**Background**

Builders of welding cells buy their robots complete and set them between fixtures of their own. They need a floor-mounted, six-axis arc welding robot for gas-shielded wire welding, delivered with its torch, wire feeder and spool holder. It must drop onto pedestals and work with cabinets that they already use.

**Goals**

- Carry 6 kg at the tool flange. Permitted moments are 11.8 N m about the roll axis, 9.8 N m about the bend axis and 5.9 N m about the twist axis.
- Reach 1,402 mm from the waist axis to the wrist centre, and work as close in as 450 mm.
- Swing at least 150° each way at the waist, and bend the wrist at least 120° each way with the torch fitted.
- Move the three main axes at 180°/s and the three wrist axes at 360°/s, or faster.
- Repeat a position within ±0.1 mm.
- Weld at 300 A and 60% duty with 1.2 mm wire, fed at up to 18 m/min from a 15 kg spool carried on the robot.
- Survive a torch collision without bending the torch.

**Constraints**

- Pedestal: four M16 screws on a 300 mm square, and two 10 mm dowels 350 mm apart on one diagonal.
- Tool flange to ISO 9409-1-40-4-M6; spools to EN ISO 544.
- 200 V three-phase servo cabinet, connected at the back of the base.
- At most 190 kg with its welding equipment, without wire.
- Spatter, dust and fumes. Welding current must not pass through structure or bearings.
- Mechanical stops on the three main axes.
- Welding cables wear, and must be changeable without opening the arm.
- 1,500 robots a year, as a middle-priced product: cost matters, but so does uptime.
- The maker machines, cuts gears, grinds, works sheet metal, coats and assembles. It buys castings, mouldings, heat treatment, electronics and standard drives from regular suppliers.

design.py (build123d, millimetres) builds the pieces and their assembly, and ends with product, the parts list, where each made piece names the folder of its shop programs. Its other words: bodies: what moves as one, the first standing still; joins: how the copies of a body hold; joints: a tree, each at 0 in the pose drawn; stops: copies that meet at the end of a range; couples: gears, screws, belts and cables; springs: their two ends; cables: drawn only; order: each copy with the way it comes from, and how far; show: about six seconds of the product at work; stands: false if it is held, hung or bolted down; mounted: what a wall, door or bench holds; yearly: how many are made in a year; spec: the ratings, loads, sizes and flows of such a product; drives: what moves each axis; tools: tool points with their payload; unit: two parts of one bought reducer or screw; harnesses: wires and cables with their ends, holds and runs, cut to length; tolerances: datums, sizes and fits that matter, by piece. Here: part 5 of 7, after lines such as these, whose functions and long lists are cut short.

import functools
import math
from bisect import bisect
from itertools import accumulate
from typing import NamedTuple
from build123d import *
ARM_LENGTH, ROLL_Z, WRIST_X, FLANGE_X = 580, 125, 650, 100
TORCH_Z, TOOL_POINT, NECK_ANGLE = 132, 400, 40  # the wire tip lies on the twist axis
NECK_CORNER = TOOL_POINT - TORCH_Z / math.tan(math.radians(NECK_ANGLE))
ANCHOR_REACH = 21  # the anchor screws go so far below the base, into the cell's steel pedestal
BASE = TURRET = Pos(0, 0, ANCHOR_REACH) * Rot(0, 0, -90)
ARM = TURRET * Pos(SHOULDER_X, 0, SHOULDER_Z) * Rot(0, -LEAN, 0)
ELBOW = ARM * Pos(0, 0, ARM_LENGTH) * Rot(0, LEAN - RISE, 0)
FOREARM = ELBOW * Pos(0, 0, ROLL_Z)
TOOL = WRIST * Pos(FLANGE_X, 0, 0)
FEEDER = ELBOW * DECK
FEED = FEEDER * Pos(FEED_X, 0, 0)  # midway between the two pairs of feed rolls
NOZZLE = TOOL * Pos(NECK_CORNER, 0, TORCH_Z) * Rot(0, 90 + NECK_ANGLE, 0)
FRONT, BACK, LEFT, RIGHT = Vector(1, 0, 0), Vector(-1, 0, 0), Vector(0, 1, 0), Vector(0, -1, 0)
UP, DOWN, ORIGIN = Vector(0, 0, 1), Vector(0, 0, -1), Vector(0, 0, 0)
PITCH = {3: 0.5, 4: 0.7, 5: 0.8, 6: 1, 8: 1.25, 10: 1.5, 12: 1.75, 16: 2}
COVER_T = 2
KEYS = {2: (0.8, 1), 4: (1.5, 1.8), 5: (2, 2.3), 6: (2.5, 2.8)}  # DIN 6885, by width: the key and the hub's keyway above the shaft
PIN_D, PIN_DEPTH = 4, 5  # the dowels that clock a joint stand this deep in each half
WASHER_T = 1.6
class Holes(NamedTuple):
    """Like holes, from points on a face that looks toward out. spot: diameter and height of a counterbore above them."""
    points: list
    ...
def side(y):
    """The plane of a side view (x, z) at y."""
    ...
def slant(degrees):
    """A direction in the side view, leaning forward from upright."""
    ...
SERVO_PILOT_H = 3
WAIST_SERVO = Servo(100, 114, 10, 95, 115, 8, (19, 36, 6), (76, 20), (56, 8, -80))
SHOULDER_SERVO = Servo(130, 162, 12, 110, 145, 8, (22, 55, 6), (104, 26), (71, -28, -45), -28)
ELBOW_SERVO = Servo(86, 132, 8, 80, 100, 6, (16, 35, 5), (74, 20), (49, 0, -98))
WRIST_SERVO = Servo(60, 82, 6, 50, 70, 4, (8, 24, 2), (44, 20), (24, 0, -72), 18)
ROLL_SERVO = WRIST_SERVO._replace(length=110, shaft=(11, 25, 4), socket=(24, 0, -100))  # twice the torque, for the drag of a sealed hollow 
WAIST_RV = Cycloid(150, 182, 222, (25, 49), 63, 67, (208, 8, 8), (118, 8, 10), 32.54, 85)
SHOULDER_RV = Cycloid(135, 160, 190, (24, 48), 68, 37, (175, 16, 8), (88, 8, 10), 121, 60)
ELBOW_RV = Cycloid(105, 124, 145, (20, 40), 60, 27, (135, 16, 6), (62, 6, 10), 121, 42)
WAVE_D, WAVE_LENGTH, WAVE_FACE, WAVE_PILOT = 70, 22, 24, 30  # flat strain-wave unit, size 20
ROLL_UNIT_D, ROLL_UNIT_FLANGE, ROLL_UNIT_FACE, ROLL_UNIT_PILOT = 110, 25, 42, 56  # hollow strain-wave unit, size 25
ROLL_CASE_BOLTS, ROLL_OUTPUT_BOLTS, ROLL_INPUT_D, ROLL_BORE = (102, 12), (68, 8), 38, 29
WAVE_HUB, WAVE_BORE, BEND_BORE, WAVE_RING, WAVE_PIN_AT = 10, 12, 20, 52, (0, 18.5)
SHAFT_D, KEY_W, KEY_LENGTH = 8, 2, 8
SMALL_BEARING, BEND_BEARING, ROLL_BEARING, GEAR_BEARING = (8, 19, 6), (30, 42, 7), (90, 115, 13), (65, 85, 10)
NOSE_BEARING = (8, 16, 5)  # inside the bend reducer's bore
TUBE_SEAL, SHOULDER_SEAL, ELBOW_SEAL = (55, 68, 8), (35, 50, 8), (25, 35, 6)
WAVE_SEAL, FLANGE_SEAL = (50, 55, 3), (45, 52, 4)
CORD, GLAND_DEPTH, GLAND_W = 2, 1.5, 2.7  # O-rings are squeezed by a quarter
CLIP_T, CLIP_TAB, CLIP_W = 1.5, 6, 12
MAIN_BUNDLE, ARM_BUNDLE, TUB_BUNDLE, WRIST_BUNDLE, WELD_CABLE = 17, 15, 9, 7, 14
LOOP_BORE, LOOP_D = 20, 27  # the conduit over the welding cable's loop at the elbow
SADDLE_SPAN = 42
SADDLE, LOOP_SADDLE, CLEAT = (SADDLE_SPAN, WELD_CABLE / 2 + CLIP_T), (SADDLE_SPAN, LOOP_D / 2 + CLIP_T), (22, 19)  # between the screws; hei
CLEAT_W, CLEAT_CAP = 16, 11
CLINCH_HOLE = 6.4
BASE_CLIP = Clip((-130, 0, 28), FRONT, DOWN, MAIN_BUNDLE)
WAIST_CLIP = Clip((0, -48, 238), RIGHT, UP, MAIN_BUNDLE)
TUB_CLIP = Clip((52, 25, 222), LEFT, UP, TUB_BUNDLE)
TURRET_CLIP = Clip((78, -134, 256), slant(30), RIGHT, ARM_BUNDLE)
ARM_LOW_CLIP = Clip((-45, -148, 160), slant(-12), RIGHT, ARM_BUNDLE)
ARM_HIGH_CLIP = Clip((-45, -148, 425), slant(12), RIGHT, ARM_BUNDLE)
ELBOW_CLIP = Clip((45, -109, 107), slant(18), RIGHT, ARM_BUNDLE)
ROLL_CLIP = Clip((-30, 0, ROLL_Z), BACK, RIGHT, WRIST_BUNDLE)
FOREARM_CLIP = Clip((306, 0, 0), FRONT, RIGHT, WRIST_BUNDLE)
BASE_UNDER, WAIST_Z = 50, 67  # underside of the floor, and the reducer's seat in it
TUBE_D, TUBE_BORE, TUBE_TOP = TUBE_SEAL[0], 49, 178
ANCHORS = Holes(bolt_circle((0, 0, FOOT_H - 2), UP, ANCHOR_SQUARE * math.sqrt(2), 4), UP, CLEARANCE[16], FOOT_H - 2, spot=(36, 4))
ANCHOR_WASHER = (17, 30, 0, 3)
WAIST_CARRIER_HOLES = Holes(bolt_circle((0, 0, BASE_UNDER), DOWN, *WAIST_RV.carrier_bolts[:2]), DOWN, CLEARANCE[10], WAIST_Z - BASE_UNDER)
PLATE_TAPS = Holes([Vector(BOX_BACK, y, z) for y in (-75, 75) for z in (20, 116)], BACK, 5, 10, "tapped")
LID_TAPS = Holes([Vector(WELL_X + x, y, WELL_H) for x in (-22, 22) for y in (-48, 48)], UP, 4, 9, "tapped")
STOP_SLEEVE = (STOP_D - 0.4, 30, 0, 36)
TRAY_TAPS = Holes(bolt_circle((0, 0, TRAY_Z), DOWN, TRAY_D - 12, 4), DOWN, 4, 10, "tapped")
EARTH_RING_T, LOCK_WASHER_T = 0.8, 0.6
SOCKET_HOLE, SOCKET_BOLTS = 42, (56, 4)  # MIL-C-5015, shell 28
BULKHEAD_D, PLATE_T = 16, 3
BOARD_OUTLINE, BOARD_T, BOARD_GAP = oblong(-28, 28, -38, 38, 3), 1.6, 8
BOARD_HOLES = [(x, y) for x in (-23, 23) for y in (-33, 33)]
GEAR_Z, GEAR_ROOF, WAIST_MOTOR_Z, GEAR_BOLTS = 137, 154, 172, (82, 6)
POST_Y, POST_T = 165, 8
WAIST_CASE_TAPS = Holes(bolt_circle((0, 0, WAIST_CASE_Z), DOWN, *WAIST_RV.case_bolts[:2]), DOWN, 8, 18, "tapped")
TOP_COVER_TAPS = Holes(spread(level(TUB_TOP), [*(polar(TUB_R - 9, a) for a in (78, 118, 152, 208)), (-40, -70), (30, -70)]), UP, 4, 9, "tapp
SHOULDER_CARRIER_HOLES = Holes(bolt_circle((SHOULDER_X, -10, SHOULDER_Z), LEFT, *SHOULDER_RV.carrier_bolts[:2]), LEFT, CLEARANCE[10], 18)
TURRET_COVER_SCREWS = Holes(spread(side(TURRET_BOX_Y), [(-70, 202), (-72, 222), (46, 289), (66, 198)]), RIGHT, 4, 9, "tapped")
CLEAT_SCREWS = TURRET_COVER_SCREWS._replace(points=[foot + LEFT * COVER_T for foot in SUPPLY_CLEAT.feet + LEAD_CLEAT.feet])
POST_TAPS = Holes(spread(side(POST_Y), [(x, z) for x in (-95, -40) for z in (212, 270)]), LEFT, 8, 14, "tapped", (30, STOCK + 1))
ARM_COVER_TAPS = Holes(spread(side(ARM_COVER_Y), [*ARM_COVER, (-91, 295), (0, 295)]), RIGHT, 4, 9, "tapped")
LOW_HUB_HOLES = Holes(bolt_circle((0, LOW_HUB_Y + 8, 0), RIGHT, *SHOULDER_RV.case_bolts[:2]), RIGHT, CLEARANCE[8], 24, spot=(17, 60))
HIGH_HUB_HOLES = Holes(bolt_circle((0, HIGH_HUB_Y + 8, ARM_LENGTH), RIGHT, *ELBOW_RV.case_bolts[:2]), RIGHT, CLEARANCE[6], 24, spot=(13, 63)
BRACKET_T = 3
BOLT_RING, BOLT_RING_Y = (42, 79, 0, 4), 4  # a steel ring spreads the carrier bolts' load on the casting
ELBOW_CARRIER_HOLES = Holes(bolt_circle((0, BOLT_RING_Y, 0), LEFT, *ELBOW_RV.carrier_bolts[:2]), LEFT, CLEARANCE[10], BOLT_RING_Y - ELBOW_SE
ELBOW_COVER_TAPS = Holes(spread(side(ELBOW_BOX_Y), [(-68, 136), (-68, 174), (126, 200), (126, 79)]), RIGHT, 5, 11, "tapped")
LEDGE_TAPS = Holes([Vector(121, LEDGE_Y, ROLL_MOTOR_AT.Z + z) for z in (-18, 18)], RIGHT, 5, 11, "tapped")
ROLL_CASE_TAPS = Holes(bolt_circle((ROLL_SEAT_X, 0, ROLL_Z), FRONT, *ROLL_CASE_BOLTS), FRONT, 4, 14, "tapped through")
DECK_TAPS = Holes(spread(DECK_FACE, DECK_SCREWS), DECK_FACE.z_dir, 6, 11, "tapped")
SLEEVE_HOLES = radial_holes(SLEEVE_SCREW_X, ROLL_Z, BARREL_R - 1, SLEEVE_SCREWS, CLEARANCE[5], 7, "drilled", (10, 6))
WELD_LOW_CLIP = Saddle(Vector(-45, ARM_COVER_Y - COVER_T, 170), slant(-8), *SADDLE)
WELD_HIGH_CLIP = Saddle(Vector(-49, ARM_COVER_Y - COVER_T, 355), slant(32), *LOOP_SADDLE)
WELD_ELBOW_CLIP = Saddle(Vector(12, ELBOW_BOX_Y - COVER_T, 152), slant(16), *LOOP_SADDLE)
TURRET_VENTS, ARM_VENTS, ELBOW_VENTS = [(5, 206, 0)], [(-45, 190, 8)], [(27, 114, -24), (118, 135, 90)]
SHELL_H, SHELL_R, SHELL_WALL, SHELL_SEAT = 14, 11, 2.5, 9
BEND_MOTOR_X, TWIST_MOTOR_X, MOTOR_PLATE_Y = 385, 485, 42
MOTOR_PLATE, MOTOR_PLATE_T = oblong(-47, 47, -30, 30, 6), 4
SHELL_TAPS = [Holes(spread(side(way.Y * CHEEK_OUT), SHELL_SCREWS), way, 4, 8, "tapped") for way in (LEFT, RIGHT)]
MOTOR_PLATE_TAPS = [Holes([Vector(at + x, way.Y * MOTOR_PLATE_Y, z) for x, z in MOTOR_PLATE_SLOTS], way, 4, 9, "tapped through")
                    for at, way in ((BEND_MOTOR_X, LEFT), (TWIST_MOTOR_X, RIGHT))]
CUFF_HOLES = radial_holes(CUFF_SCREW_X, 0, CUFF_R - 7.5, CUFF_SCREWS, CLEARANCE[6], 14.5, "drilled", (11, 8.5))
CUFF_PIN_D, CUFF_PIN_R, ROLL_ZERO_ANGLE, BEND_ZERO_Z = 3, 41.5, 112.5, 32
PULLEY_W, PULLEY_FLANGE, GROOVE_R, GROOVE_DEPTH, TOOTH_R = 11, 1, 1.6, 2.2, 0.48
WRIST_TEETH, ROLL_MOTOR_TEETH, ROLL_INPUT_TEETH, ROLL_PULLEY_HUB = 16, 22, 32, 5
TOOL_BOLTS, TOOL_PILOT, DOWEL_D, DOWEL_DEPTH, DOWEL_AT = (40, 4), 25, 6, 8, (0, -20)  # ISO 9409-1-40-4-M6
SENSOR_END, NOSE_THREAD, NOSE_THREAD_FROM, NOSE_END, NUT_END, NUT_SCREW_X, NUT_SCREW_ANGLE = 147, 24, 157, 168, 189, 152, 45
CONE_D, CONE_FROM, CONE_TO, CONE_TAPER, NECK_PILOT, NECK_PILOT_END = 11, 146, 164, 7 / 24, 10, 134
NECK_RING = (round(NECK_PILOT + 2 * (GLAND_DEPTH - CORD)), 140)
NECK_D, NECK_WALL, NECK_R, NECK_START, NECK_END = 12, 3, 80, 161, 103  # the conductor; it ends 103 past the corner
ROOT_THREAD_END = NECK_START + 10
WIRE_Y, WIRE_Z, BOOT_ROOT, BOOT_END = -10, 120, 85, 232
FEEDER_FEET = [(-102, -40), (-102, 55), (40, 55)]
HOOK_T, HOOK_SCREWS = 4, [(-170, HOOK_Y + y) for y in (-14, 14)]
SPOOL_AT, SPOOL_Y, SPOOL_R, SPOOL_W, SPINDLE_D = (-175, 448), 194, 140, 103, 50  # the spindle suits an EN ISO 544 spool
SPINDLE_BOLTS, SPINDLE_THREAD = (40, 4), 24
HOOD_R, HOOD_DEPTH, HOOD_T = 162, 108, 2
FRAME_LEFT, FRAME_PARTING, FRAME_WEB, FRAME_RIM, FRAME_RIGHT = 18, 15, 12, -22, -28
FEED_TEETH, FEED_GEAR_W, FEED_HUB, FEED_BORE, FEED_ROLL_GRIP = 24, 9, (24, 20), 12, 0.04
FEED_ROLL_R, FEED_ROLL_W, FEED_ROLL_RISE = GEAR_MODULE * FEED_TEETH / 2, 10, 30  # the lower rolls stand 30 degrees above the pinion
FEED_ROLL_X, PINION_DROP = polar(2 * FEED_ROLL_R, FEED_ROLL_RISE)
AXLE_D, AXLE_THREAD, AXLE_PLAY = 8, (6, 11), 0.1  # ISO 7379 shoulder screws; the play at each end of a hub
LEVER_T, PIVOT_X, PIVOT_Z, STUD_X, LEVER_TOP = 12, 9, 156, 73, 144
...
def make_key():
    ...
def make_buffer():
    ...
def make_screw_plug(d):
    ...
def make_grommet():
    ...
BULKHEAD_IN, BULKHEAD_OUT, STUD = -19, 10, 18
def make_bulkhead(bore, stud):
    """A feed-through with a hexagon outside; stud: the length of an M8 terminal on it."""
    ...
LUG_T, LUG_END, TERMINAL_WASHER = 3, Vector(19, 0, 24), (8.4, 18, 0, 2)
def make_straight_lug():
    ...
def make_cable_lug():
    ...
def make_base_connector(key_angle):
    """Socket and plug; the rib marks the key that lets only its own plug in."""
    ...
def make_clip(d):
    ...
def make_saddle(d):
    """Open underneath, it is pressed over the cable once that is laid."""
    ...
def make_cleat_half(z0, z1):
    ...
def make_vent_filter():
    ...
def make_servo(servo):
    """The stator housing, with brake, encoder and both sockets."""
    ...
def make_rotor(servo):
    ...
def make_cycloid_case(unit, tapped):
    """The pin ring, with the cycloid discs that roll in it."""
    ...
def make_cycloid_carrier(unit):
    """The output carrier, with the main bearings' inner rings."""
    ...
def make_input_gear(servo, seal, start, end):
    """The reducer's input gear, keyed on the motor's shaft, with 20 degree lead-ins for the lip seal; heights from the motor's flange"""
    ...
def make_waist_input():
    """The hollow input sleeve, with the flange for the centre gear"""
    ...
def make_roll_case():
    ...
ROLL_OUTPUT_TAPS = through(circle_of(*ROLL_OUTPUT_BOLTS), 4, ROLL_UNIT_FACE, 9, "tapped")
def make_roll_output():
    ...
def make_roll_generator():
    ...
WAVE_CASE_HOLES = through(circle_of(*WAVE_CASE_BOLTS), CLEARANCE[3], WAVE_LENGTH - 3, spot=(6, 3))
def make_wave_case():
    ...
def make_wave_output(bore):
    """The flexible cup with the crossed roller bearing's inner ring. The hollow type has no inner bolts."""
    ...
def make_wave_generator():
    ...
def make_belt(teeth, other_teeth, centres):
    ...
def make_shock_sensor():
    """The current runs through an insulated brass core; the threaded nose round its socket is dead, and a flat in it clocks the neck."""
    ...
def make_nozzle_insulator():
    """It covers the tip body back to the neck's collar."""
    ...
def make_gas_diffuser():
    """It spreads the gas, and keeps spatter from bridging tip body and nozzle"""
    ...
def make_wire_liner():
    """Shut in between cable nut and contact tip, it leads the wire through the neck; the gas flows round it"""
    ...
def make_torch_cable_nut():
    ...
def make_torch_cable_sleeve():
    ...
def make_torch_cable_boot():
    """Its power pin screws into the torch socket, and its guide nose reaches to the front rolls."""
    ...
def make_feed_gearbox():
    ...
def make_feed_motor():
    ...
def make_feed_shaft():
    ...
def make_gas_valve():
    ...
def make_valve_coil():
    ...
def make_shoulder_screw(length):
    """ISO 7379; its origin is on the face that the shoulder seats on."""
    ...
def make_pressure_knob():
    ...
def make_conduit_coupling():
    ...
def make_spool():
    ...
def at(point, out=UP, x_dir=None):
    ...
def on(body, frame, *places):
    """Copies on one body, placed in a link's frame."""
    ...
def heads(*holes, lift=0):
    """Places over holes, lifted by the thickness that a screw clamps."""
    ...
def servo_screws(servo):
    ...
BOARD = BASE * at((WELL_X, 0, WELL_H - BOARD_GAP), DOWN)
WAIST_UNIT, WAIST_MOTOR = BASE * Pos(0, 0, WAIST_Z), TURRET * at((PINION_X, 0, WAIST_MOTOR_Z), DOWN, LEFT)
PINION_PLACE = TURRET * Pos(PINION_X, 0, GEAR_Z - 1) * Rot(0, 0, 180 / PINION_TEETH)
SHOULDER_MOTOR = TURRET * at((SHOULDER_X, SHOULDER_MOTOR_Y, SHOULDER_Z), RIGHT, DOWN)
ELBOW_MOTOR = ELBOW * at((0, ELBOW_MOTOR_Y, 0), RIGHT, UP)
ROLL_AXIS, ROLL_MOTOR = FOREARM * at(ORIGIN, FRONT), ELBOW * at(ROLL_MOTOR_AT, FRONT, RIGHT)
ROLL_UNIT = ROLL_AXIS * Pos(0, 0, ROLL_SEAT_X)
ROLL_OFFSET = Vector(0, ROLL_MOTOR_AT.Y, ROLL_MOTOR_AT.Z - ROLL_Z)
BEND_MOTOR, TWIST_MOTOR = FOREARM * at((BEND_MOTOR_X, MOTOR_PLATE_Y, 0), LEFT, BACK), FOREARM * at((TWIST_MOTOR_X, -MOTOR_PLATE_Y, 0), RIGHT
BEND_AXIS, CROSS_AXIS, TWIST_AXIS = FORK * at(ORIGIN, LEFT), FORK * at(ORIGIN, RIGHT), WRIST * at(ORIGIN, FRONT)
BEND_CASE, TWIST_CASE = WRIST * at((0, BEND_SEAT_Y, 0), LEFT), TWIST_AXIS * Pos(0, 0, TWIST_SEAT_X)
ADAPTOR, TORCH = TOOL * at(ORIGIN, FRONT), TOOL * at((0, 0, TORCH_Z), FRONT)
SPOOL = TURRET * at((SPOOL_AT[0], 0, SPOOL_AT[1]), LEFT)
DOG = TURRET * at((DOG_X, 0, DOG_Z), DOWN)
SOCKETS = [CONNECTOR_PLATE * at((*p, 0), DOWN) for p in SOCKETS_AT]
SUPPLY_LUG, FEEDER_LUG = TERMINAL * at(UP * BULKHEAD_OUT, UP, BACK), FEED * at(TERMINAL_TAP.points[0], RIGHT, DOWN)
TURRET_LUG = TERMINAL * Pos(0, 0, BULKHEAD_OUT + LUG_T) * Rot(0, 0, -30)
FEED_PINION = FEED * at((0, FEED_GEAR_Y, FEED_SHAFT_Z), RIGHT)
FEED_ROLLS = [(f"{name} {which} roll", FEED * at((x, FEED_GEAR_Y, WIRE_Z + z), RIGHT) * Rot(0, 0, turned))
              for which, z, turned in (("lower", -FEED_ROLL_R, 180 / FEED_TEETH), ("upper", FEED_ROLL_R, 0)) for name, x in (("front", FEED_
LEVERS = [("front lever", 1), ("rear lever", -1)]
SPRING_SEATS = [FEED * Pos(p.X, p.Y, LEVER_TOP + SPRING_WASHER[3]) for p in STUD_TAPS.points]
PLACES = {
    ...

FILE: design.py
    "Neck sleeving": on("tool", TOOL),
    "Neck jacket": on("tool", TOOL),
    "Neck bush": on("tool", TORCH),
    "Neck nut": on("tool", TORCH),
    "Neck set screw": on("tool", TORCH, *heads(NECK_NUT_LOCK)),
    "Neck collar": on("tool", NOZZLE),
    "Gas diffuser": on("tool", NOZZLE),
    "Tip body": on("tool", NOZZLE),
    "Contact tip": on("tool", NOZZLE, Pos(0, 0, TIP_SEAT)),
    "Nozzle insulator": on("tool", NOZZLE),
    "Gas nozzle": on("tool", NOZZLE),
    "Torch cable nut": on("tool", TORCH),
    "Torch cable sleeve": on("tool", TORCH),
    "Torch cable boot": on("elbow", FEEDER, at((BOOT_ROOT, WIRE_Y, WIRE_Z), FRONT)),
    "Feeder bracket": on("elbow", FEEDER),
    "Cable hook": on("elbow", FEEDER),
    **{name: on("elbow", FEED) for name in ("Feeder foot", "Feeder frame", "Feed gearbox", "Feed motor", "Torch socket", "Gas valve", "Valve coil")},
    "Foot washer": on("elbow", FEED, *heads(FOOT_HOLES)),
    "Foot nut": on("elbow", FEED, *heads(FOOT_HOLES, lift=WASHER_T)),
    "Feed shaft": on("feed shaft", FEED),
    "Feed pinion": on("feed shaft", FEED_PINION),
    **{name: FEED_ROLLS for name in ("Feed gear", "Feed roll", "Roll bush")},
    "Roll axle": on("elbow", FEED, *heads(AXLE_TAPS)) + [(body, FEED * at((hand * FEED_ROLL_X, COLUMN_RIGHT - AXLE_PLAY, WIRE_Z + FEED_ROLL_R), LEFT)) for body, hand in LEVERS],
    "Pressure lever": [(body, FEED * at((0, LEVER_Y, 0), UP, FRONT * hand)) for body, hand in LEVERS],
    "Lever pivot": on("elbow", FEED, *heads(PIVOT_TAPS)),
    "Pressure stud": on("elbow", FEED, *heads(STUD_TAPS, lift=STUD_LENGTH - STUD_DEPTH)),
    "Pressure spring": on("elbow", Pos(), *SPRING_SEATS),
    "Spring washer": [(body, seat * Pos(0, 0, -SPRING_WASHER[3])) for (body, _), seat in zip(LEVERS, SPRING_SEATS)],
    "Pressure knob": on("elbow", Pos(), *(seat * Pos(0, 0, SPRING_FITTED) for seat in SPRING_SEATS)),
    "Guide tube": on("elbow", FEED, *(at((x + GUIDE_LENGTH / 2, WIRE_Y, WIRE_Z), BACK) for x in (0, -2 * FEED_ROLL_X))),
    "Conduit coupling": on("elbow", FEED, *heads(COUPLING_TAP)),
    "Feeder door": on("elbow", FEED, side(FRAME_RIGHT).location),
    "Spool post": on("turret", TURRET, side(POST_Y + POST_T).location),
    "Spool hood": on("turret", SPOOL, Pos(0, 0, POST_Y + POST_T)),
    "Hood spacer": on("turret", SPOOL, *heads(SPINDLE_TAPS)),
    "Spool spindle": on("turret", SPOOL),
    "Spool": on("spool", SPOOL, Pos(0, 0, SPOOL_Y)),
    "Wire coil": on("spool", SPOOL, Pos(0, 0, SPOOL_Y)),
    "Drag washer": on("turret", SPOOL, Pos(0, 0, SPOOL_END)),
    "Drag plate": on("turret", SPOOL, Pos(0, 0, NUT_Y - COVER_T)),
    "Spool nut": on("turret", SPOOL),
    "Main clip": on("base", BASE, BASE_CLIP.place) + on("turret", TURRET, WAIST_CLIP.place),
    "Arm clip": on("turret", TURRET, TURRET_CLIP.place) + on("lower arm", ARM, ARM_LOW_CLIP.place, ARM_HIGH_CLIP.place) + on("elbow", ELBOW, ELBOW_CLIP.place),
    "Wrist clip": on("elbow", ELBOW, ROLL_CLIP.place) + on("forearm", FOREARM, FOREARM_CLIP.place),
    "Tub clip": on("turret", TURRET, TUB_CLIP.place),
    "Welding cable clip": on("lower arm", ARM, WELD_LOW_CLIP.place),
    "Conduit saddle": on("lower arm", ARM, WELD_HIGH_CLIP.place) + on("elbow", ELBOW, WELD_ELBOW_CLIP.place),
}
CORD_Z = GLAND_DEPTH - CORD / 2
# bore and place
O_RINGS = {
    "Tube O-ring": (TUBE_D, on("base", BASE, Pos(0, 0, BASE_UNDER + CORD_Z))),
    "Motor O-ring": (WAIST_SERVO.pilot - 2 * CORD, on("turret", WAIST_MOTOR, Pos(0, 0, SERVO_PILOT_H + CORD_Z))),
    "Wrist case O-ring": (WAVE_RING, on("wrist", Pos(), *(case * Pos(0, 0, CORD_Z) for case in (BEND_CASE, TWIST_CASE)))),
    "Cartridge O-ring": (WAVE_PILOT - 2 * CORD, on("forearm", BEND_AXIS, Pos(0, 0, BEND_RING_Y - GLAND_DEPTH / 2))),
    "Neck O-ring": (NECK_PILOT - 0.5, on("tool", TORCH, Pos(0, 0, NECK_RING[1])))}
for joint_name, reducer in (("Waist", WAIST_RV), ("Shoulder", SHOULDER_RV), ("Elbow", ELBOW_RV)):
    O_RINGS[f"{joint_name} case O-ring"] = reducer.spigot_ring[0], on(*PLACES[f"{joint_name} reducer case"][0], Pos(0, 0, reducer.spigot_ring[1]))
    O_RINGS[f"{joint_name} carrier O-ring"] = reducer.face_ring, on(*PLACES[f"{joint_name} reducer carrier"][0], Pos(0, 0, CORD_Z))
PLACES.update({name: places for name, (_, places) in O_RINGS.items()})
PLACES["Hook nut"] = on("elbow", FEEDER, *(at((x, y, -BRACKET_T), DOWN) for x, y in HOOK_SCREWS))
PLACES["Terminal nut"] = on("turret", TURRET_LUG, Pos(0, 0, LUG_T + TERMINAL_WASHER[3]))
PLACES["Pulley flange"] = [(body, place * Pos(0, 0, PULLEY_W)) for body, place in PLACES["Wrist motor pulley"]]
VENTS = [(cover, place) for cover, rows in (("Turret side cover", TURRET_VENTS), ("Arm cover", ARM_VENTS), ("Elbow cover", ELBOW_VENTS)) for place in vent_places(rows)]
PLACES["Vent filter"] = [on(*PLACES[cover][0], place)[0] for cover, place in VENTS]
SADDLE_FEET = [(body, place * Pos(0, hand * SADDLE_SPAN / 2, 0)) for body, place in PLACES["Welding cable clip"] + PLACES["Conduit saddle"] for hand in (-1, 1)]
PLACES["Clip nut"] = [(body, place * at(DOWN * COVER_T, DOWN)) for body, place in SADDLE_FEET]
for screw_name, screw_length, pulley_bore, key_w, pulley_name in (
        ("Pulley set screw", 4, SHAFT_D, KEY_W, "Wrist motor pulley"), ("Pulley set screw", 4, SHAFT_D, KEY_W, "Wrist pulley"),
        ("Pulley set screw", 4, ROLL_SERVO.shaft[0], ROLL_SERVO.shaft[2], "Roll motor pulley"), ("Roll set screw", 3, ROLL_INPUT_D, KEY_W, "Roll input pulley")):
    PLACES.setdefault(screw_name, []).extend(
        (body, place * at((pulley_bore / 2 + KEYS[key_w][0] + screw_length, 0, PULLEY_W / 2), FRONT)) for body, place in PLACES[pulley_name])
PLACES["Hub set screw"] = on("waist rotor", PINION_PLACE, *heads(*PINION_CUTS, lift=-0.5)) + on("feed shaft", FEED_PINION, *heads(FEED_PINION_TAP, lift=-1))

# ISO 4762 cap screws, class 12.9: thread, length, places. These and the set screws take medium thread locker, the screw plugs thread sealant.
SCREWS = {
    "Connector screw": (3, 6, on("base", Pos(), *(socket * Pos(p + UP * 3) for socket in SOCKETS for p in circle_of(*SOCKET_BOLTS)))),
    "Plate screw": (5, 10, on("base", BASE, *heads(PLATE_TAPS, lift=PLATE_T))),
    "Earth screw": (5, 10, [(body, place * Pos(0, 0, LOCK_WASHER_T)) for body, place in PLACES["Earth lock washer"]]),
    "Lid screw": (4, 10, on("base", BASE, *heads(LID_TAPS, lift=COVER_T))),
    "Spacer screw": (3, 5, on("base", BOARD, *(at((x, y, -BOARD_GAP - COVER_T), DOWN) for x, y in BOARD_HOLES))),
    "Board screw": (3, 5, on("base", BOARD, *(Pos(x, y, BOARD_T) for x, y in BOARD_HOLES))),
    "Tray screw": (4, 10, on("base", BASE, *heads(TRAY_TAPS, lift=COVER_T))),

    "Tube screw": (5, 12, on("base", BASE, *heads(*CABLE_TUBE_CUTS))),
    "Waist carrier bolt": (10, 35, on("base", BASE, *heads(WAIST_CARRIER_HOLES))),
    "Waist case bolt": (8, 40, on("turret", TURRET, *heads(WAIST_CASE_TAPS, lift=WAIST_RV.flange[1] - WAIST_RV.flange[0]))),
    "Gear screw": (5, 12, on("waist input", TURRET * Pos(0, 0, GEAR_Z), *heads(*CENTRE_GEAR_CUTS))),
    "Dog screw": (8, 20, on("turret", DOG, *heads(STOP_DOG_CUTS[-1]))),
    "Waist motor screw": (8, 20, on("turret", WAIST_MOTOR, *servo_screws(WAIST_SERVO))),
    "Top cover screw": (4, 10, on("turret", TURRET, *heads(TOP_COVER_TAPS, lift=COVER_T))),
    "Side cover screw": (4, 10, on("turret", TURRET, *heads(TURRET_COVER_SCREWS, lift=COVER_T))),
    "Anchor screw": (16, ANCHOR_WASHER[3] + ANCHORS.depth + ANCHOR_REACH, on("base", BASE, *heads(ANCHORS, lift=ANCHOR_WASHER[3]))),
    "Cleat screw": (4, 40, on("turret", TURRET, *heads(CLEAT_SCREWS, lift=COVER_T + CLEAT[1] + CLEAT_CAP))),
    "Shoulder carrier bolt": (10, 35, on("turret", TURRET, *heads(SHOULDER_CARRIER_HOLES))),
    "Shoulder motor screw": (8, 25, on("turret", SHOULDER_MOTOR, *servo_screws(SHOULDER_SERVO))),
    "Input gear screw": (6, 30, on("shoulder rotor", SHOULDER_MOTOR, Pos(0, 0, SHOULDER_SERVO.shaft[1] + 20))
                         + on("elbow rotor", ELBOW_MOTOR, Pos(0, 0, ELBOW_SERVO.shaft[1] + 20))),
    "Shoulder case bolt": (8, 40, on("lower arm", ARM, *heads(LOW_HUB_HOLES, lift=WASHER_T))),
    "Arm cover screw": (4, 10, on("lower arm", ARM, *heads(ARM_COVER_TAPS, lift=COVER_T))),
    "Elbow case bolt": (6, 40, on("lower arm", ARM, *heads(HIGH_HUB_HOLES, lift=WASHER_T))),
    "Elbow carrier bolt": (10, 35, on("elbow", ELBOW, *heads(ELBOW_CARRIER_HOLES, lift=BOLT_RING[3]))),
    "Elbow motor screw": (6, 20, on("elbow", ELBOW_MOTOR, *servo_screws(ELBOW_SERVO))),
    "Elbow cover screw": (5, 12, on("elbow", ELBOW, *heads(ELBOW_COVER_TAPS, lift=COVER_T))),
    "Roll case screw": (4, 35, on("elbow", ELBOW, *heads(ROLL_CASE_TAPS, lift=ROLL_UNIT_FLANGE))),
    "Roll shaft screw": (4, 16, on("forearm", ROLL_UNIT, *heads(ROLL_OUTPUT_TAPS, lift=8))),
    "Guard screw": (3, 8, on("forearm", ROLL_AXIS, *heads(GUARD_HOLES))),
    "Sleeve screw": (5, 12, on("elbow", ELBOW, *heads(*SLEEVE_HOLES))),
    "Roll motor screw": (4, 10, on("elbow", ROLL_MOTOR, *servo_screws(ROLL_SERVO))),
    "Ledge screw": (5, 12, on("elbow", ELBOW, *heads(LEDGE_TAPS, lift=ANGLE_T))),
    "Cuff screw": (6, 20, on("forearm", FOREARM, *heads(*CUFF_HOLES))),
    "Bend motor screw": (4, 10, on("forearm", BEND_MOTOR, *servo_screws(WRIST_SERVO))),
    "Twist motor screw": (4, 10, on("forearm", TWIST_MOTOR, *servo_screws(WRIST_SERVO))),
    "Motor plate screw": (4, 12, on("forearm", FOREARM, *heads(*MOTOR_PLATE_TAPS, lift=MOTOR_PLATE_T))),
    "Forearm cover screw": (4, 16, on("forearm", FOREARM, *heads(*SHELL_TAPS, lift=SHELL_SEAT))),
    "Bend output screw": (4, 16, on("forearm", BEND_AXIS, *heads(*BEND_CARTRIDGE_CUTS))),
    "Cheek screw": (3, 10, on("forearm", CROSS_AXIS, *heads(MITRE_CARTRIDGE_HOLES))),
    "Bend case screw": (3, 25, on("wrist", BEND_CASE, *heads(WAVE_CASE_HOLES))),
    "Nose screw": (3, 10, on("wrist", TWIST_AXIS, *heads(MITRE_CARTRIDGE_HOLES))),
    "End screw": (3, 8, [(body, place * Pos(0, 0, END_WASHER_T)) for body, place in PLACES["End washer"]]),
    "Ring screw": (3, 40, on("wrist", TWIST_AXIS, *heads(WRIST_RING_CUTS[0]))),
    "Flange screw": (4, 16, on("tool", TWIST_AXIS, *heads(TOOL_FLANGE_CUTS[0]))),
    "Adaptor screw": (6, 45, on("tool", ADAPTOR, *heads(TORCH_ADAPTOR_CUTS[0]))),
    "Bracket screw": (5, 40, on("tool", TOOL, *heads(TORCH_BRACKET_CUTS[0]))),
    "Clamp screw": (5, 35, on("tool", TOOL, *heads(TORCH_BRACKET_CUTS[1]))),
    "Pinch screw": (4, 25, on("tool", TOOL, *heads(TORCH_CLAMP_CUTS[2]))),
    "Deck screw": (6, 12, on("elbow", ELBOW, *heads(DECK_TAPS, lift=BRACKET_T))),
    "Feeder screw": (6, 30, on("elbow", FEEDER, *(at((x, y, -BRACKET_T), DOWN) for x, y in FEEDER_FEET))),
    "Frame screw": (5, 16, on("elbow", FEED, *heads(FOOT_SINKS))),
    "Gearbox screw": (5, 16, on("elbow", FEED, *heads(GEARBOX_HOLES))),
    "Socket screw": (5, 35, on("elbow", FEED, *heads(OUTLET_HOLES))),
    "Terminal screw": (8, 16, on("elbow", FEEDER_LUG, Pos(0, 0, LUG_T + TERMINAL_WASHER[3]))),
    "Valve screw": (4, 10, on("elbow", FEED, *heads(VALVE_TAPS, lift=VALVE_PLATE))),
    "Door screw": (4, 10, on("elbow", FEED, *heads(DOOR_TAPS, lift=DOOR_T))),
    "Hook screw": (5, 16, on("elbow", FEEDER, *heads(HOOK_HOLES, lift=HOOK_T))),
    "Post screw": (8, 20, on("turret", TURRET, *heads(POST_TAPS, lift=POST_T))),
    "Spindle screw": (8, 25, on("turret", SPOOL, *heads(SPINDLE_TAPS, lift=POST_T + HOOD_T))),
    "Clip screw": (5, 10, [(body, place * Pos(0, 0, CLIP_T)) for name in ("Main clip", "Arm clip", "Wrist clip", "Tub clip") for body, place in PLACES[name]]),
    "Saddle screw": (5, 8, [(body, place * Pos(0, 0, CLIP_T)) for body, place in SADDLE_FEET]),
}
PLACES.update({name: places for name, (_, _, places) in SCREWS.items()})


def copies(name, piece=None):
    piece = make_cap_screw(*SCREWS[name][:2]) if name in SCREWS else make_o_ring(O_RINGS[name][0]) if name in O_RINGS else piece
    return [place * piece for _, place in PLACES[name]]


if __name__ == "__main__":
    assembly = Compound(children=[
        *copies("Base", make_base()),  # Base
        *copies("Connector plate", make_connector_plate()),  # Connector plate
        *copies("Base connector", make_base_connector(0)),  # Base connector
        *copies("Signal connector", make_base_connector(80)),  # Signal connector
        *copies("Base tray", make_base_tray()),  # Base tray
        *copies("Stop pin", make_stop_pin()),  # Stop pin
        *copies("Stop sleeve", make_round(ring(*STOP_SLEEVE))),  # Stop sleeve
        *copies("Anchor washer", make_round(ring(*ANCHOR_WASHER))),  # Anchor washer
        *copies("Anchor screw"),  # Anchor screw
        *copies("Inlet plug", make_set_screw(10, 8)),  # Inlet plug
        *copies("Welding terminal", make_bulkhead(0, STUD)),  # Welding terminal
        *copies("Cable lug", make_cable_lug()),  # Cable lug
        *copies("Straight lug", make_straight_lug()),  # Straight lug
        *copies("Cleat base", make_cleat_half(0, CLEAT[1])),  # Cleat base
        *copies("Cleat cap", make_cleat_half(CLEAT[1], CLEAT[1] + CLEAT_CAP)),  # Cleat cap
        *copies("Terminal washer", make_round(ring(*TERMINAL_WASHER))),  # Terminal washer
        *copies("Terminal nut", make_hexagon(13, 8, 6.8)),  # Terminal nut
        *copies("Gas inlet", make_bulkhead(4, 0)),  # Gas inlet
        *copies("Wire guide", make_bulkhead(3, 0)),  # Wire guide
        *copies("Bulkhead nut", make_hexagon(24, BULKHEAD_D, 8)),  # Bulkhead nut
        *copies("Battery lid", make_battery_lid()),  # Battery lid
        *copies("Battery board", make_battery_board()),  # Battery board
        *copies("Board spacer", make_hexagon(5.5, 3, BOARD_GAP)),  # Board spacer
        *copies("Cable tube", make_cable_tube()),  # Cable tube
        *copies("Earth lock washer", make_round(ring(5.3, 10, 0, LOCK_WASHER_T))),  # Earth lock washer
        *copies("Buffer", make_buffer()),  # Buffer
        *copies("Waist reducer carrier", make_cycloid_carrier(WAIST_RV)),  # Waist reducer carrier
        *copies("Waist reducer case", make_cycloid_case(WAIST_RV, tapped=False)),  # Waist reducer case
        *copies("Waist reducer input", make_waist_input()),  # Waist reducer input
        *copies("Centre gear", make_centre_gear()),  # Centre gear
        *copies("Gear bearing inner", make_inner_ring(*GEAR_BEARING)),  # Gear bearing inner
        *copies("Gear bearing outer", make_outer_ring(*GEAR_BEARING)),  # Gear bearing outer
        *copies("Tube seal", make_lip_seal(*TUBE_SEAL)),  # Tube seal
        *copies("Turret", make_turret()),  # Turret
        *copies("Stop dog", make_stop_dog()),  # Stop dog
        *copies("Waist motor", make_servo(WAIST_SERVO)),  # Waist motor
        *copies("Waist rotor", make_rotor(WAIST_SERVO)),  # Waist rotor
        *copies("Waist pinion", make_waist_pinion()),  # Waist pinion
        *copies("Turret top cover", make_turret_top_cover()),  # Turret top cover
        *copies("Tub seal", make_tub_seal()),  # Tub seal
        *copies("Turret mouth seal", make_turret_mouth_seal()),  # Turret mouth seal
        *copies("Elbow mouth seal", make_elbow_mouth_seal()),  # Elbow mouth seal
        *copies("Vent filter", make_vent_filter()),  # Vent filter
        *copies("Turret side cover", make_turret_side_cover()),  # Turret side cover
        *copies("Screw plug", make_screw_plug(8)),  # Screw plug
        *copies("Shoulder seal", make_lip_seal(*SHOULDER_SEAL)),  # Shoulder seal
        *copies("Shoulder reducer carrier", make_cycloid_carrier(SHOULDER_RV)),  # Shoulder reducer carrier
        *copies("Shoulder reducer case", make_cycloid_case(SHOULDER_RV, tapped=True)),  # Shoulder reducer case
        *copies("Shoulder reducer input", make_input_gear(SHOULDER_SERVO, SHOULDER_SEAL, 20, 102)),  # Shoulder reducer input
        *copies("Shoulder motor", make_servo(SHOULDER_SERVO)),  # Shoulder motor
        *copies("Shoulder rotor", make_rotor(SHOULDER_SERVO)),  # Shoulder rotor
        *copies("Lower arm", make_lower_arm()),  # Lower arm
        *copies("Arm cover", make_arm_cover()),  # Arm cover
        *copies("Shoulder washer", make_round(ring(8.4, 16, 0, WASHER_T))),  # Shoulder washer
        *copies("Elbow washer", make_round(ring(6.4, 12, 0, WASHER_T))),  # Elbow washer
        *copies("Bolt ring", make_bolt_ring()),  # Bolt ring
        *copies("Elbow reducer case", make_cycloid_case(ELBOW_RV, tapped=True)),  # Elbow reducer case
        *copies("Elbow reducer carrier", make_cycloid_carrier(ELBOW_RV)),  # Elbow reducer carrier
        *copies("Elbow reducer input", make_input_gear(ELBOW_SERVO, ELBOW_SEAL, 8, 90)),  # Elbow reducer input
        *copies("Elbow seal", make_lip_seal(*ELBOW_SEAL)),  # Elbow seal
        *copies("Elbow housing", make_elbow_housing()),  # Elbow housing
        *copies("Elbow motor", make_servo(ELBOW_SERVO)),  # Elbow motor
        *copies("Elbow rotor", make_rotor(ELBOW_SERVO)),  # Elbow rotor
        *copies("Elbow cover", make_elbow_cover()),  # Elbow cover
        *copies("Grommet", make_grommet()),  # Grommet
        *copies("Roll reducer case", make_roll_case()),  # Roll reducer case
        *copies("Roll reducer output", make_roll_output()),  # Roll reducer output
        *copies("Roll wave generator", make_roll_generator()),  # Roll wave generator
        *copies("Roll input pulley", make_roll_input_pulley()),  # Roll input pulley
        *copies("Roll motor pulley", make_roll_motor_pulley()),  # Roll motor pulley
        *copies("Roll belt", make_belt(ROLL_INPUT_TEETH, ROLL_MOTOR_TEETH, ROLL_OFFSET.length)),  # Roll belt
        *copies("Roll motor bracket", make_roll_motor_bracket()),  # Roll motor bracket
        *copies("Roll motor", make_servo(ROLL_SERVO)),  # Roll motor
        *copies("Roll rotor", make_rotor(ROLL_SERVO)),  # Roll rotor
        *copies("Wrist motor", make_servo(WRIST_SERVO)),  # Wrist motor
        *copies("Wrist rotor", make_rotor(WRIST_SERVO)),  # Wrist rotor
        *copies("Roll shaft", make_roll_shaft()),  # Roll shaft
        *copies("Wire guard", make_wire_guard()),  # Wire guard
        *copies("Roll sleeve", make_roll_sleeve()),  # Roll sleeve
        *copies("Roll bearing inner", make_inner_ring(*ROLL_BEARING)),  # Roll bearing inner
        *copies("Roll bearing outer", make_outer_ring(*ROLL_BEARING)),  # Roll bearing outer
        *copies("Forearm", make_forearm()),  # Forearm
        *copies("Forearm cover", make_forearm_cover()),  # Forearm cover
        *copies("Wrist motor plate", make_wrist_motor_plate()),  # Wrist motor plate
        *copies("Wrist motor pulley", make_wrist_motor_pulley()),  # Wrist motor pulley
        *copies("Pulley flange", make_pulley_flange()),  # Pulley flange
        *copies("Wrist pulley", make_wrist_pulley()),  # Wrist pulley
        *copies("Bend belt", make_belt(WRIST_TEETH, WRIST_TEETH, WRIST_X - BEND_MOTOR_X)),  # Bend belt
        *copies("Twist belt", make_belt(WRIST_TEETH, WRIST_TEETH, WRIST_X - TWIST_MOTOR_X)),  # Twist belt
        *copies("Bend cartridge", make_bend_cartridge()),  # Bend cartridge
        *copies("Bend shaft", make_bend_shaft()),  # Bend shaft
        *copies("Mitre cartridge", make_mitre_cartridge()),  # Mitre cartridge
        *copies("Mitre gear", make_mitre_gear()),  # Mitre gear
        *copies("Nose bearing inner", make_inner_ring(*NOSE_BEARING)),  # Nose bearing inner
        *copies("Nose bearing outer", make_outer_ring(*NOSE_BEARING)),  # Nose bearing outer
        *copies("Shaft bearing inner", make_inner_ring(*SMALL_BEARING)),  # Shaft bearing inner
        *copies("Shaft bearing outer", make_outer_ring(*SMALL_BEARING)),  # Shaft bearing outer
        *copies("Shaft spacer", make_shaft_spacer()),  # Shaft spacer
        *copies("Mitre spacer", make_mitre_spacer()),  # Mitre spacer
        *copies("Bend spacer", make_bend_spacer()),  # Bend spacer
        *copies("Mitre shim", make_mitre_shim()),  # Mitre shim
        *copies("Shaft key", make_key()),  # Shaft key
        *copies("End washer", make_end_washer()),  # End washer
        *copies("Wrist body", make_wrist_body()),  # Wrist body
        *copies("Bend bearing inner", make_inner_ring(*BEND_BEARING)),  # Bend bearing inner
        *copies("Bend bearing outer", make_outer_ring(*BEND_BEARING)),  # Bend bearing outer
        *copies("Wrist reducer case", make_wave_case()),  # Wrist reducer case
        *copies("Wrist reducer seal", make_lip_seal(*WAVE_SEAL)),  # Wrist reducer seal
        *copies("Bend reducer case", make_wave_case()),  # Bend reducer case
        *copies("Bend reducer seal", make_lip_seal(*WAVE_SEAL)),  # Bend reducer seal
        *copies("Bend wave generator", make_wave_generator()),  # Bend wave generator
        *copies("Bend reducer output", make_wave_output(BEND_BORE)),  # Bend reducer output
        *copies("Wrist reducer output", make_wave_output(WAVE_BORE)),  # Wrist reducer output
        *copies("Sealing cap", make_round(ring(0, WAVE_BORE + 0.2, 0, 4))),  # Sealing cap
        *copies("Flange seal", make_lip_seal(*FLANGE_SEAL)),  # Flange seal
        *copies("Wrist plug", make_screw_plug(5)),  # Wrist plug
        *copies("Wrist wave generator", make_wave_generator()),  # Wrist wave generator
        *copies("Wrist ring", make_wrist_ring()),  # Wrist ring
        *copies("Tool flange", make_tool_flange()),  # Tool flange
        *copies("Dowel", make_round(ring(0, DOWEL_D, 0, 14))),  # Dowel
        *copies("Joint dowel", make_round(ring(0, PIN_D, 0, 2 * PIN_DEPTH))),  # Joint dowel
        *copies("Cuff dowel", make_round(ring(0, CUFF_PIN_D, 0, 2 * PIN_DEPTH))),  # Cuff dowel
        *copies("Torch adaptor", make_torch_adaptor()),  # Torch adaptor
        *copies("Torch bracket", make_torch_bracket()),  # Torch bracket
        *copies("Torch clamp", make_torch_clamp()),  # Torch clamp
        *copies("Shock sensor", make_shock_sensor()),  # Shock sensor
        *copies("Wire liner", make_wire_liner()),  # Wire liner
        *copies("Neck holder", make_neck_holder()),  # Neck holder
        *copies("Torch neck", make_torch_neck()),  # Torch neck
        *copies("Neck sleeving", make_neck_sleeving()),  # Neck sleeving
        *copies("Neck jacket", make_neck_jacket()),  # Neck jacket
        *copies("Neck bush", make_neck_bush()),  # Neck bush
        *copies("Neck nut", make_neck_nut()),  # Neck nut
        *copies("Neck collar", make_neck_collar()),  # Neck collar
        *copies("Gas diffuser", make_gas_diffuser()),  # Gas diffuser
        *copies("Tip body", make_tip_body()),  # Tip body
        *copies("Contact tip", make_round([(0.7, -8), (3, -8), (3, 0), (4, 0), (4, 25), (2.5, 37), (0.7, 37)])),  # Contact tip
        *copies("Nozzle insulator", make_nozzle_insulator()),  # Nozzle insulator
        *copies("Gas nozzle", make_gas_nozzle()),  # Gas nozzle
        *copies("Torch cable nut", make_torch_cable_nut()),  # Torch cable nut
        *copies("Torch cable sleeve", make_torch_cable_sleeve()),  # Torch cable sleeve
        *copies("Torch cable boot", make_torch_cable_boot()),  # Torch cable boot
        *copies("Feeder bracket", make_feeder_bracket()),  # Feeder bracket
        *copies("Cable hook", make_cable_hook()),  # Cable hook
        *copies("Feeder foot", make_feeder_foot()),  # Feeder foot
        *copies("Feeder frame", make_feeder_frame()),  # Feeder frame
        *copies("Feed gearbox", make_feed_gearbox()),  # Feed gearbox
        *copies("Feed motor", make_feed_motor()),  # Feed motor
        *copies("Feed shaft", make_feed_shaft()),  # Feed shaft
        *copies("Feed pinion", make_feed_pinion()),  # Feed pinion
        *copies("Feed gear", make_feed_gear()),  # Feed gear
        *copies("Feed roll", make_feed_roll()),  # Feed roll
        *copies("Pressure lever", make_pressure_lever()),  # Pressure lever
        *copies("Pressure spring", make_pressure_spring()),  # Pressure spring
        *copies("Pressure knob", make_pressure_knob()),  # Pressure knob
        *copies("Guide tube", make_guide_tube()),  # Guide tube
        *copies("Conduit coupling", make_conduit_coupling()),  # Conduit coupling
        *copies("Torch socket", make_torch_socket()),  # Torch socket
        *copies("Gas valve", make_gas_valve()),  # Gas valve
        *copies("Valve coil", make_valve_coil()),  # Valve coil
        *copies("Roll bush", make_round(ring(AXLE_D, FEED_BORE, 0, FEED_HUB[1]))),  # Roll bush
        *copies("Roll axle", make_shoulder_screw(FEED_HUB[1])),  # Roll axle
        *copies("Lever pivot", make_shoulder_screw(LEVER_T)),  # Lever pivot

        *copies("Pressure stud", make_round(ring(0, 5, -STUD_LENGTH, 0))),  # Pressure stud
        *copies("Spring washer", make_round(ring(*SPRING_WASHER))),  # Spring washer
        *copies("Foot washer", make_round(ring(6.4, 12, 0, WASHER_T))),  # Foot washer
        *copies("Foot nut", make_hexagon(10, 6, 5.2, 1.8)),  # Foot nut
        *copies("Frame screw"),  # Frame screw
        *copies("Gearbox screw"),  # Gearbox screw
        *copies("Socket screw"),  # Socket screw
        *copies("Terminal screw"),  # Terminal screw
        *copies("Valve screw"),  # Valve screw
        *copies("Feeder door", make_feeder_door()),  # Feeder door
        *copies("Spool post", make_spool_post()),  # Spool post
        *copies("Spool hood", make_spool_hood()),  # Spool hood
        *copies("Hood spacer", make_round(ring(*HOOD_SPACER, 0, HOOD_T))),  # Hood spacer
        *copies("Spool spindle", make_spool_spindle()),  # Spool spindle
        *copies("Spool", make_spool()),  # Spool
        *copies("Wire coil", make_round(ring(160, 262, 5, SPOOL_W - 5))),  # Wire coil
        *copies("Drag washer", make_drag_washer()),  # Drag washer
        *copies("Drag plate", make_drag_plate()),  # Drag plate
        *copies("Spool nut", make_spool_nut()),  # Spool nut
        *copies("Main clip", make_clip(MAIN_BUNDLE)),  # Main clip
        *copies("Arm clip", make_clip(ARM_BUNDLE)),  # Arm clip
        *copies("Wrist clip", make_clip(WRIST_BUNDLE)),  # Wrist clip
        *copies("Tub clip", make_clip(TUB_BUNDLE)),  # Tub clip
        *copies("Welding cable clip", make_saddle(WELD_CABLE)),  # Welding cable clip
        *copies("Conduit saddle", make_saddle(LOOP_D)),  # Conduit saddle
        *copies("Tube O-ring"),  # Tube O-ring
        *copies("Motor O-ring"),  # Motor O-ring
        *copies("Neck O-ring"),  # Neck O-ring
        *copies("Wrist case O-ring"),  # Wrist case O-ring
        *copies("Cartridge O-ring"),  # Cartridge O-ring
        *copies("Waist case O-ring"),  # Waist case O-ring
        *copies("Waist carrier O-ring"),  # Waist carrier O-ring
        *copies("Shoulder case O-ring"),  # Shoulder case O-ring
        *copies("Shoulder carrier O-ring"),  # Shoulder carrier O-ring
        *copies("Elbow case O-ring"),  # Elbow case O-ring
        *copies("Elbow carrier O-ring"),  # Elbow carrier O-ring
        *copies("Hook nut", make_hexagon(8, 5, 4.7, 1.5)),  # Hook nut
        *copies("Clip nut", make_round([(2.5, -0.9), (CLINCH_HOLE / 2, -0.9), (CLINCH_HOLE / 2, 0), (4.35, 0), (4.35, 2), (2.5, 2)])),  # Clip nut
        *copies("Pulley set screw", make_set_screw(3, 4)),  # Pulley set screw
        *copies("Hub set screw", make_set_screw(5, 6)),  # Hub set screw
        *copies("Roll set screw", make_set_screw(3, 3)),  # Roll set screw
        *copies("Neck set screw", make_set_screw(4, 4)),  # Neck set screw
        *copies("Tray screw"),  # Tray screw
        *copies("End screw"),  # End screw
        *copies("Connector screw"),  # Connector screw
        *copies("Plate screw"),  # Plate screw
        *copies("Earth screw"),  # Earth screw
        *copies("Lid screw"),  # Lid screw
        *copies("Spacer screw"),  # Spacer screw
        *copies("Board screw"),  # Board screw
        *copies("Tube screw"),  # Tube screw
        *copies("Waist carrier bolt"),  # Waist carrier bolt
        *copies("Waist case bolt"),  # Waist case bolt
        *copies("Gear screw"),  # Gear screw
        *copies("Dog screw"),  # Dog screw
        *copies("Waist motor screw"),  # Waist motor screw
        *copies("Top cover screw"),  # Top cover screw
        *copies("Side cover screw"),  # Side cover screw
        *copies("Cleat screw"),  # Cleat screw
        *copies("Shoulder carrier bolt"),  # Shoulder carrier bolt
        *copies("Shoulder motor screw"),  # Shoulder motor screw
        *copies("Input gear screw"),  # Input gear screw
        *copies("Shoulder case bolt"),  # Shoulder case bolt
        *copies("Arm cover screw"),  # Arm cover screw
        *copies("Elbow case bolt"),  # Elbow case bolt
        *copies("Elbow carrier bolt"),  # Elbow carrier bolt
        *copies("Elbow motor screw"),  # Elbow motor screw
        *copies("Elbow cover screw"),  # Elbow cover screw
        *copies("Roll case screw"),  # Roll case screw
        *copies("Roll shaft screw"),  # Roll shaft screw
        *copies("Guard screw"),  # Guard screw
        *copies("Sleeve screw"),  # Sleeve screw
        *copies("Roll motor screw"),  # Roll motor screw
        *copies("Ledge screw"),  # Ledge screw
        *copies("Cuff screw"),  # Cuff screw
        *copies("Bend motor screw"),  # Bend motor screw
        *copies("Twist motor screw"),  # Twist motor screw
        *copies("Motor plate screw"),  # Motor plate screw
        *copies("Forearm cover screw"),  # Forearm cover screw
        *copies("Bend output screw"),  # Bend output screw
        *copies("Cheek screw"),  # Cheek screw
        *copies("Bend case screw"),  # Bend case screw
        *copies("Nose screw"),  # Nose screw
        *copies("Ring screw"),  # Ring screw
        *copies("Flange screw"),  # Flange screw
        *copies("Adaptor screw"),  # Adaptor screw
        *copies("Bracket screw"),  # Bracket screw
        *copies("Clamp screw"),  # Clamp screw
        *copies("Pinch screw"),  # Pinch screw
        *copies("Deck screw"),  # Deck screw
        *copies("Feeder screw"),  # Feeder screw
        *copies("Door screw"),  # Door screw
        *copies("Hook screw"),  # Hook screw
        *copies("Post screw"),  # Post screw
        *copies("Spindle screw"),  # Spindle screw
        *copies("Clip screw"),  # Clip screw
        *copies("Saddle screw"),  # Saddle screw
    ])


# ================================================================ product
def spot(frame, point=ORIGIN):
    """A point of a link, in the product's frame."""
    return [round(v, 3) for v in (frame * Pos(Vector(point))).position]


def way(frame, direction=UP):
    return [round(v, 6) for v in (frame * Pos(Vector(direction))).position - frame.position]


def made(name, material, finish, **more):
    return {name: {"folder": name.lower().replace(" ", "_"), "material": material, "finish": finish, **more}}


def unit(description, material, *parts):
    """A bought unit; each of its parts is a name, a finish, its grams and its threads."""
    return {name: {"bought": description, "material": material, "finish": finish, "grams": grams, "threads": threads}
            for name, finish, grams, *threads in parts}


def thread(d, z0, z1, male=True, pitch=None):
    return {"male": male, "d": d, "pitch": pitch or PITCH[d], "from": [0, 0, z0], "to": [0, 0, z1]}


def taps(*holes):
    return [{"male": False, "d": h.d, "pitch": h.pitch, "from": list(p), "to": list(p - h.out * h.depth)} for h in holes for p in h.points]


def close_places(*holes):
    """Dowel holes that must meet those of another piece."""
    return {"features": [{"at": list(p - h.out * (h.depth / 2)), "d": h.d, "size": "H7", "position": 0.02} for h in holes for p in h.points]}


def carrier_taps(rv):
    return taps(Holes(circle_of(*rv.carrier_bolts[:2]), DOWN, rv.carrier_bolts[2], 2 * rv.carrier_bolts[2]))


def case_taps(rv):
    return taps(through(circle_of(*rv.case_bolts[:2]), rv.case_bolts[2], rv.flange[1], rv.flange[1] - rv.flange[0]))


def shaft_tap(servo):
    return thread(6, servo.shaft[1], servo.shaft[1] - 14, False)


def bearing(name, description, grams):
    return unit(description, "steel", (f"{name} inner", "steel", round(0.4 * grams)), (f"{name} outer", "steel", round(0.6 * grams)))


IVORY, BLACK, BLACKENED = "#e6e8d8 paint", "black paint", "blackened steel"
# The light castings stay as cast
CAST_ALLOY, ALLOY, SHEET_ALLOY, SHEET = "aluminium A356", "aluminium 6061-T6", "aluminium 5052-H32", "steel DC01"
BULKHEAD_THREAD = thread(BULKHEAD_D, 0, BULKHEAD_IN, pitch=1.5)
TERMINAL_THREAD = thread(8, BULKHEAD_OUT, BULKHEAD_OUT + STUD)
WRIST_UNIT = "flat strain wave reducer, size 20, 50:1, with crossed roller bearing and output seal"
BEND_UNIT = f"hollow flat strain wave reducer, size 20, 50:1, {BEND_BORE} H7 through bore, with crossed roller bearing and output seal"
NECK_THREAD = {**thread(NECK_D, 0, 0, pitch=1), **{key: list(Vector(NECK_CORNER, 0, TORCH_Z) + slant(90 + NECK_ANGLE) * past)
                                                   for key, past in (("from", NECK_END), ("to", TIP_START))}}
ROOT_THREAD = {**NECK_THREAD, "from": [NECK_START, 0, TORCH_Z], "to": [ROOT_THREAD_END, 0, TORCH_Z]}
AXLE_STUD = thread(AXLE_THREAD[0], 0, -AXLE_THREAD[1])
PIECES = {
    **made("Base", "cast iron", IVORY), **made("Turret", "cast iron", IVORY), **made("Lower arm", CAST_ALLOY, IVORY),
    **made("Elbow housing", CAST_ALLOY, IVORY), **made("Forearm", CAST_ALLOY, IVORY), **made("Wrist body", CAST_ALLOY, IVORY),
    **made("Forearm cover", "aluminium A380", IVORY), **made("Roll sleeve", ALLOY, IVORY),
    **made("Connector plate", SHEET, IVORY), **made("Battery lid", SHEET, IVORY), **made("Turret top cover", SHEET, IVORY),
    **made("Turret side cover", SHEET, IVORY), **made("Arm cover", SHEET_ALLOY, IVORY), **made("Elbow cover", SHEET_ALLOY, IVORY),
    **made("Feeder bracket", "mild steel S235", IVORY), **made("Cable hook", "mild steel S235", IVORY), **made("Spool post", "mild steel S235", IVORY),
    **made("Wrist motor plate", "mild steel S235", "zinc steel"), **made("Roll motor bracket", "mild steel S235", "zinc steel"),
    **made("Battery board", "FR4", "green plastic"), **made("Cable tube", "steel C45", BLACKENED), **made("Stop dog", "steel C45", BLACKENED),
    **made("Centre gear", "alloy steel 42CrMo4", "steel"), **made("Waist pinion", "alloy steel 42CrMo4", "steel"),
    **made("Mitre gear", "alloy steel 42CrMo4", "steel"), **made("Roll shaft", "steel C45", "steel"), **made("Bend shaft", "steel C45", "steel"),
    **made("Wire guard", "acetal (POM)", "white plastic"), **made("Shaft spacer", "free-cutting steel 11SMnPb30", "steel"),
    **made("Mitre spacer", "free-cutting steel 11SMnPb30", "steel"), **made("Bend spacer", "free-cutting steel 11SMnPb30", "steel"),
    **made("End washer", "structural steel S355", "zinc steel"), **made("Bolt ring", "structural steel S355", BLACKENED), **made("Base tray", SHEET, IVORY),
    **made("Wrist pulley", ALLOY, "aluminium"), **made("Roll motor pulley", ALLOY, "aluminium"), **made("Roll input pulley", ALLOY, "aluminium"),
    **made("Wrist motor pulley", ALLOY, "aluminium"), **made("Pulley flange", ALLOY, "aluminium"),
    **made("Stop pin", "structural steel S355", BLACKENED), **made("Mitre shim", "stainless steel 304", "stainless steel"),
    **made("Tub seal", "rubber CR", "black rubber"), **made("Turret mouth seal", "silicone", "black rubber"), **made("Elbow mouth seal", "silicone", "black rubber"),
    **made("Mitre cartridge", "steel C45", "steel"), **made("Bend cartridge", "steel C45", "steel"),
    **made("Wrist ring", "steel C45", BLACKENED), **made("Tool flange", "steel C45", "nickel"),
    **made("Torch adaptor", ALLOY, "aluminium"), **made("Torch bracket", ALLOY, BLACK), **made("Torch clamp", ALLOY, "aluminium"),
    **made("Neck holder", "brass C360", "brass", threads=[thread(NECK_D, ROOT_THREAD_END, NECK_START + TIP_RELIEF[1], False, 1)]),
    **made("Neck jacket", "stainless steel 304", "stainless steel"),
    **made("Torch neck", "copper", "copper", threads=[NECK_THREAD, ROOT_THREAD]),
    **made("Neck bush", "phenolic laminate", "brown plastic"),  # the glass-cloth grade, for 180 C
    **made("Neck collar", "PTFE", "white plastic"),
    **made("Neck nut", "brass C360", "nickel", threads=[thread(NOSE_THREAD, NOSE_THREAD_FROM, NOSE_END + 3, False, 1.5), *taps(NECK_NUT_LOCK)]),
    **made("Gas nozzle", "copper", "nickel", threads=[thread(NOZZLE_THREAD, TIP_COLLAR + 7, TIP_THREAD_END + 4, False, 1)]),
    **made("Tip body", "brass C360", "brass", threads=[thread(TIP_THREAD, TIP_THREAD_END, TIP_COLLAR + 2, pitch=1), thread(NECK_D, TIP_START, NECK_END - TIP_RELIEF[1], False, 1),
                                                       thread(6, TIP_SEAT, TIP_SEAT - 9, False)]),
    **made("Spool spindle", ALLOY, "aluminium", threads=[thread(SPINDLE_THREAD, NUT_Y + 23, NUT_Y + 2, pitch=2), *taps(SPINDLE_TAPS)]),
    **made("Spool nut", "acetal (POM)", "black plastic", threads=[thread(SPINDLE_THREAD, NUT_Y + 5, NUT_Y + 21, False, 2)]),
    **made("Feeder frame", CAST_ALLOY, "#3a3a3e paint"), **made("Feeder foot", "phenolic laminate", "#6b2f22 plastic"), **made("Feeder door", "PC", "clear"),
    **made("Feed pinion", "alloy steel 42CrMo4", "steel"), **made("Feed gear", "alloy steel 42CrMo4", "steel"), **made("Feed roll", "tool steel O1", BLACKENED),
    **made("Pressure lever", ALLOY, "aluminium"), **made("Pressure spring", "spring steel", "steel"),
    **made("Guide tube", "brass C360", "brass"), **made("Torch socket", "brass C360", "nickel"),
    **made("Spool hood", "PETG", "clear"), **made("Drag washer", "felt", "grey felt"), **made("Drag plate", SHEET, "zinc steel"),
    **unit("AC servo motor 200 V 800 W, 2.55 N m, to 5000 rpm, IP65, with shaft seal, 24 V brake and absolute encoder", "steel",
           ("Waist motor", BLACK, 3300), ("Waist rotor", "steel", 900)),
    **unit("AC servo motor 200 V 1000 W, 4.8 N m, to 4500 rpm, IP65, with 24 V brake and absolute encoder", "steel",
           ("Shoulder motor", BLACK, 5900), ("Shoulder rotor", "steel", 1800, shaft_tap(SHOULDER_SERVO))),
    **unit("AC servo motor 200 V 500 W, 1.59 N m, to 5000 rpm, IP65, with 24 V brake and absolute encoder", "steel",
           ("Elbow motor", BLACK, 2400), ("Elbow rotor", "steel", 700, shaft_tap(ELBOW_SERVO))),
    **unit("AC servo motor 200 V 200 W, 0.637 N m, to 6000 rpm, with 24 V brake and absolute encoder", "steel",
           ("Roll motor", BLACK, 1030), ("Roll rotor", "steel", 270)),
    **unit("AC servo motor 200 V 100 W, 0.318 N m, to 6000 rpm, with 24 V brake and absolute encoder", "steel",
           ("Wrist motor", BLACK, 720), ("Wrist rotor", "steel", 180)),
    **unit("hollow cycloidal reducer, RV-50C class, 32.54:1, with main bearings and seal", "steel", ("Waist reducer case", BLACKENED, 5600),
           ("Waist reducer carrier", "steel", 8200, *carrier_taps(WAIST_RV)), ("Waist reducer input", "steel", 800, *taps(through(circle_of(*GEAR_BOLTS), 5, GEAR_Z, 6)))),
    **unit("cycloidal reducer, RV-40E class, 121:1, with main bearings and seal", "steel", ("Shoulder reducer case", IVORY, 3200, *case_taps(SHOULDER_RV)),
           ("Shoulder reducer carrier", "steel", 5700, *carrier_taps(SHOULDER_RV)), ("Shoulder reducer input", "steel", 400)),
    **unit("cycloidal reducer, RV-20E class, 121:1, with main bearings and seal", "steel", ("Elbow reducer case", IVORY, 1550, *case_taps(ELBOW_RV)),
           ("Elbow reducer carrier", "steel", 2950, *carrier_taps(ELBOW_RV)), ("Elbow reducer input", "steel", 200)),
    **unit("hollow strain wave reducer, size 25, 50:1, with crossed roller bearing, sealed and greased", "steel", ("Roll reducer case", "steel", 900),
           ("Roll reducer output", "steel", 700, *taps(ROLL_OUTPUT_TAPS)), ("Roll wave generator", "steel", 480)),
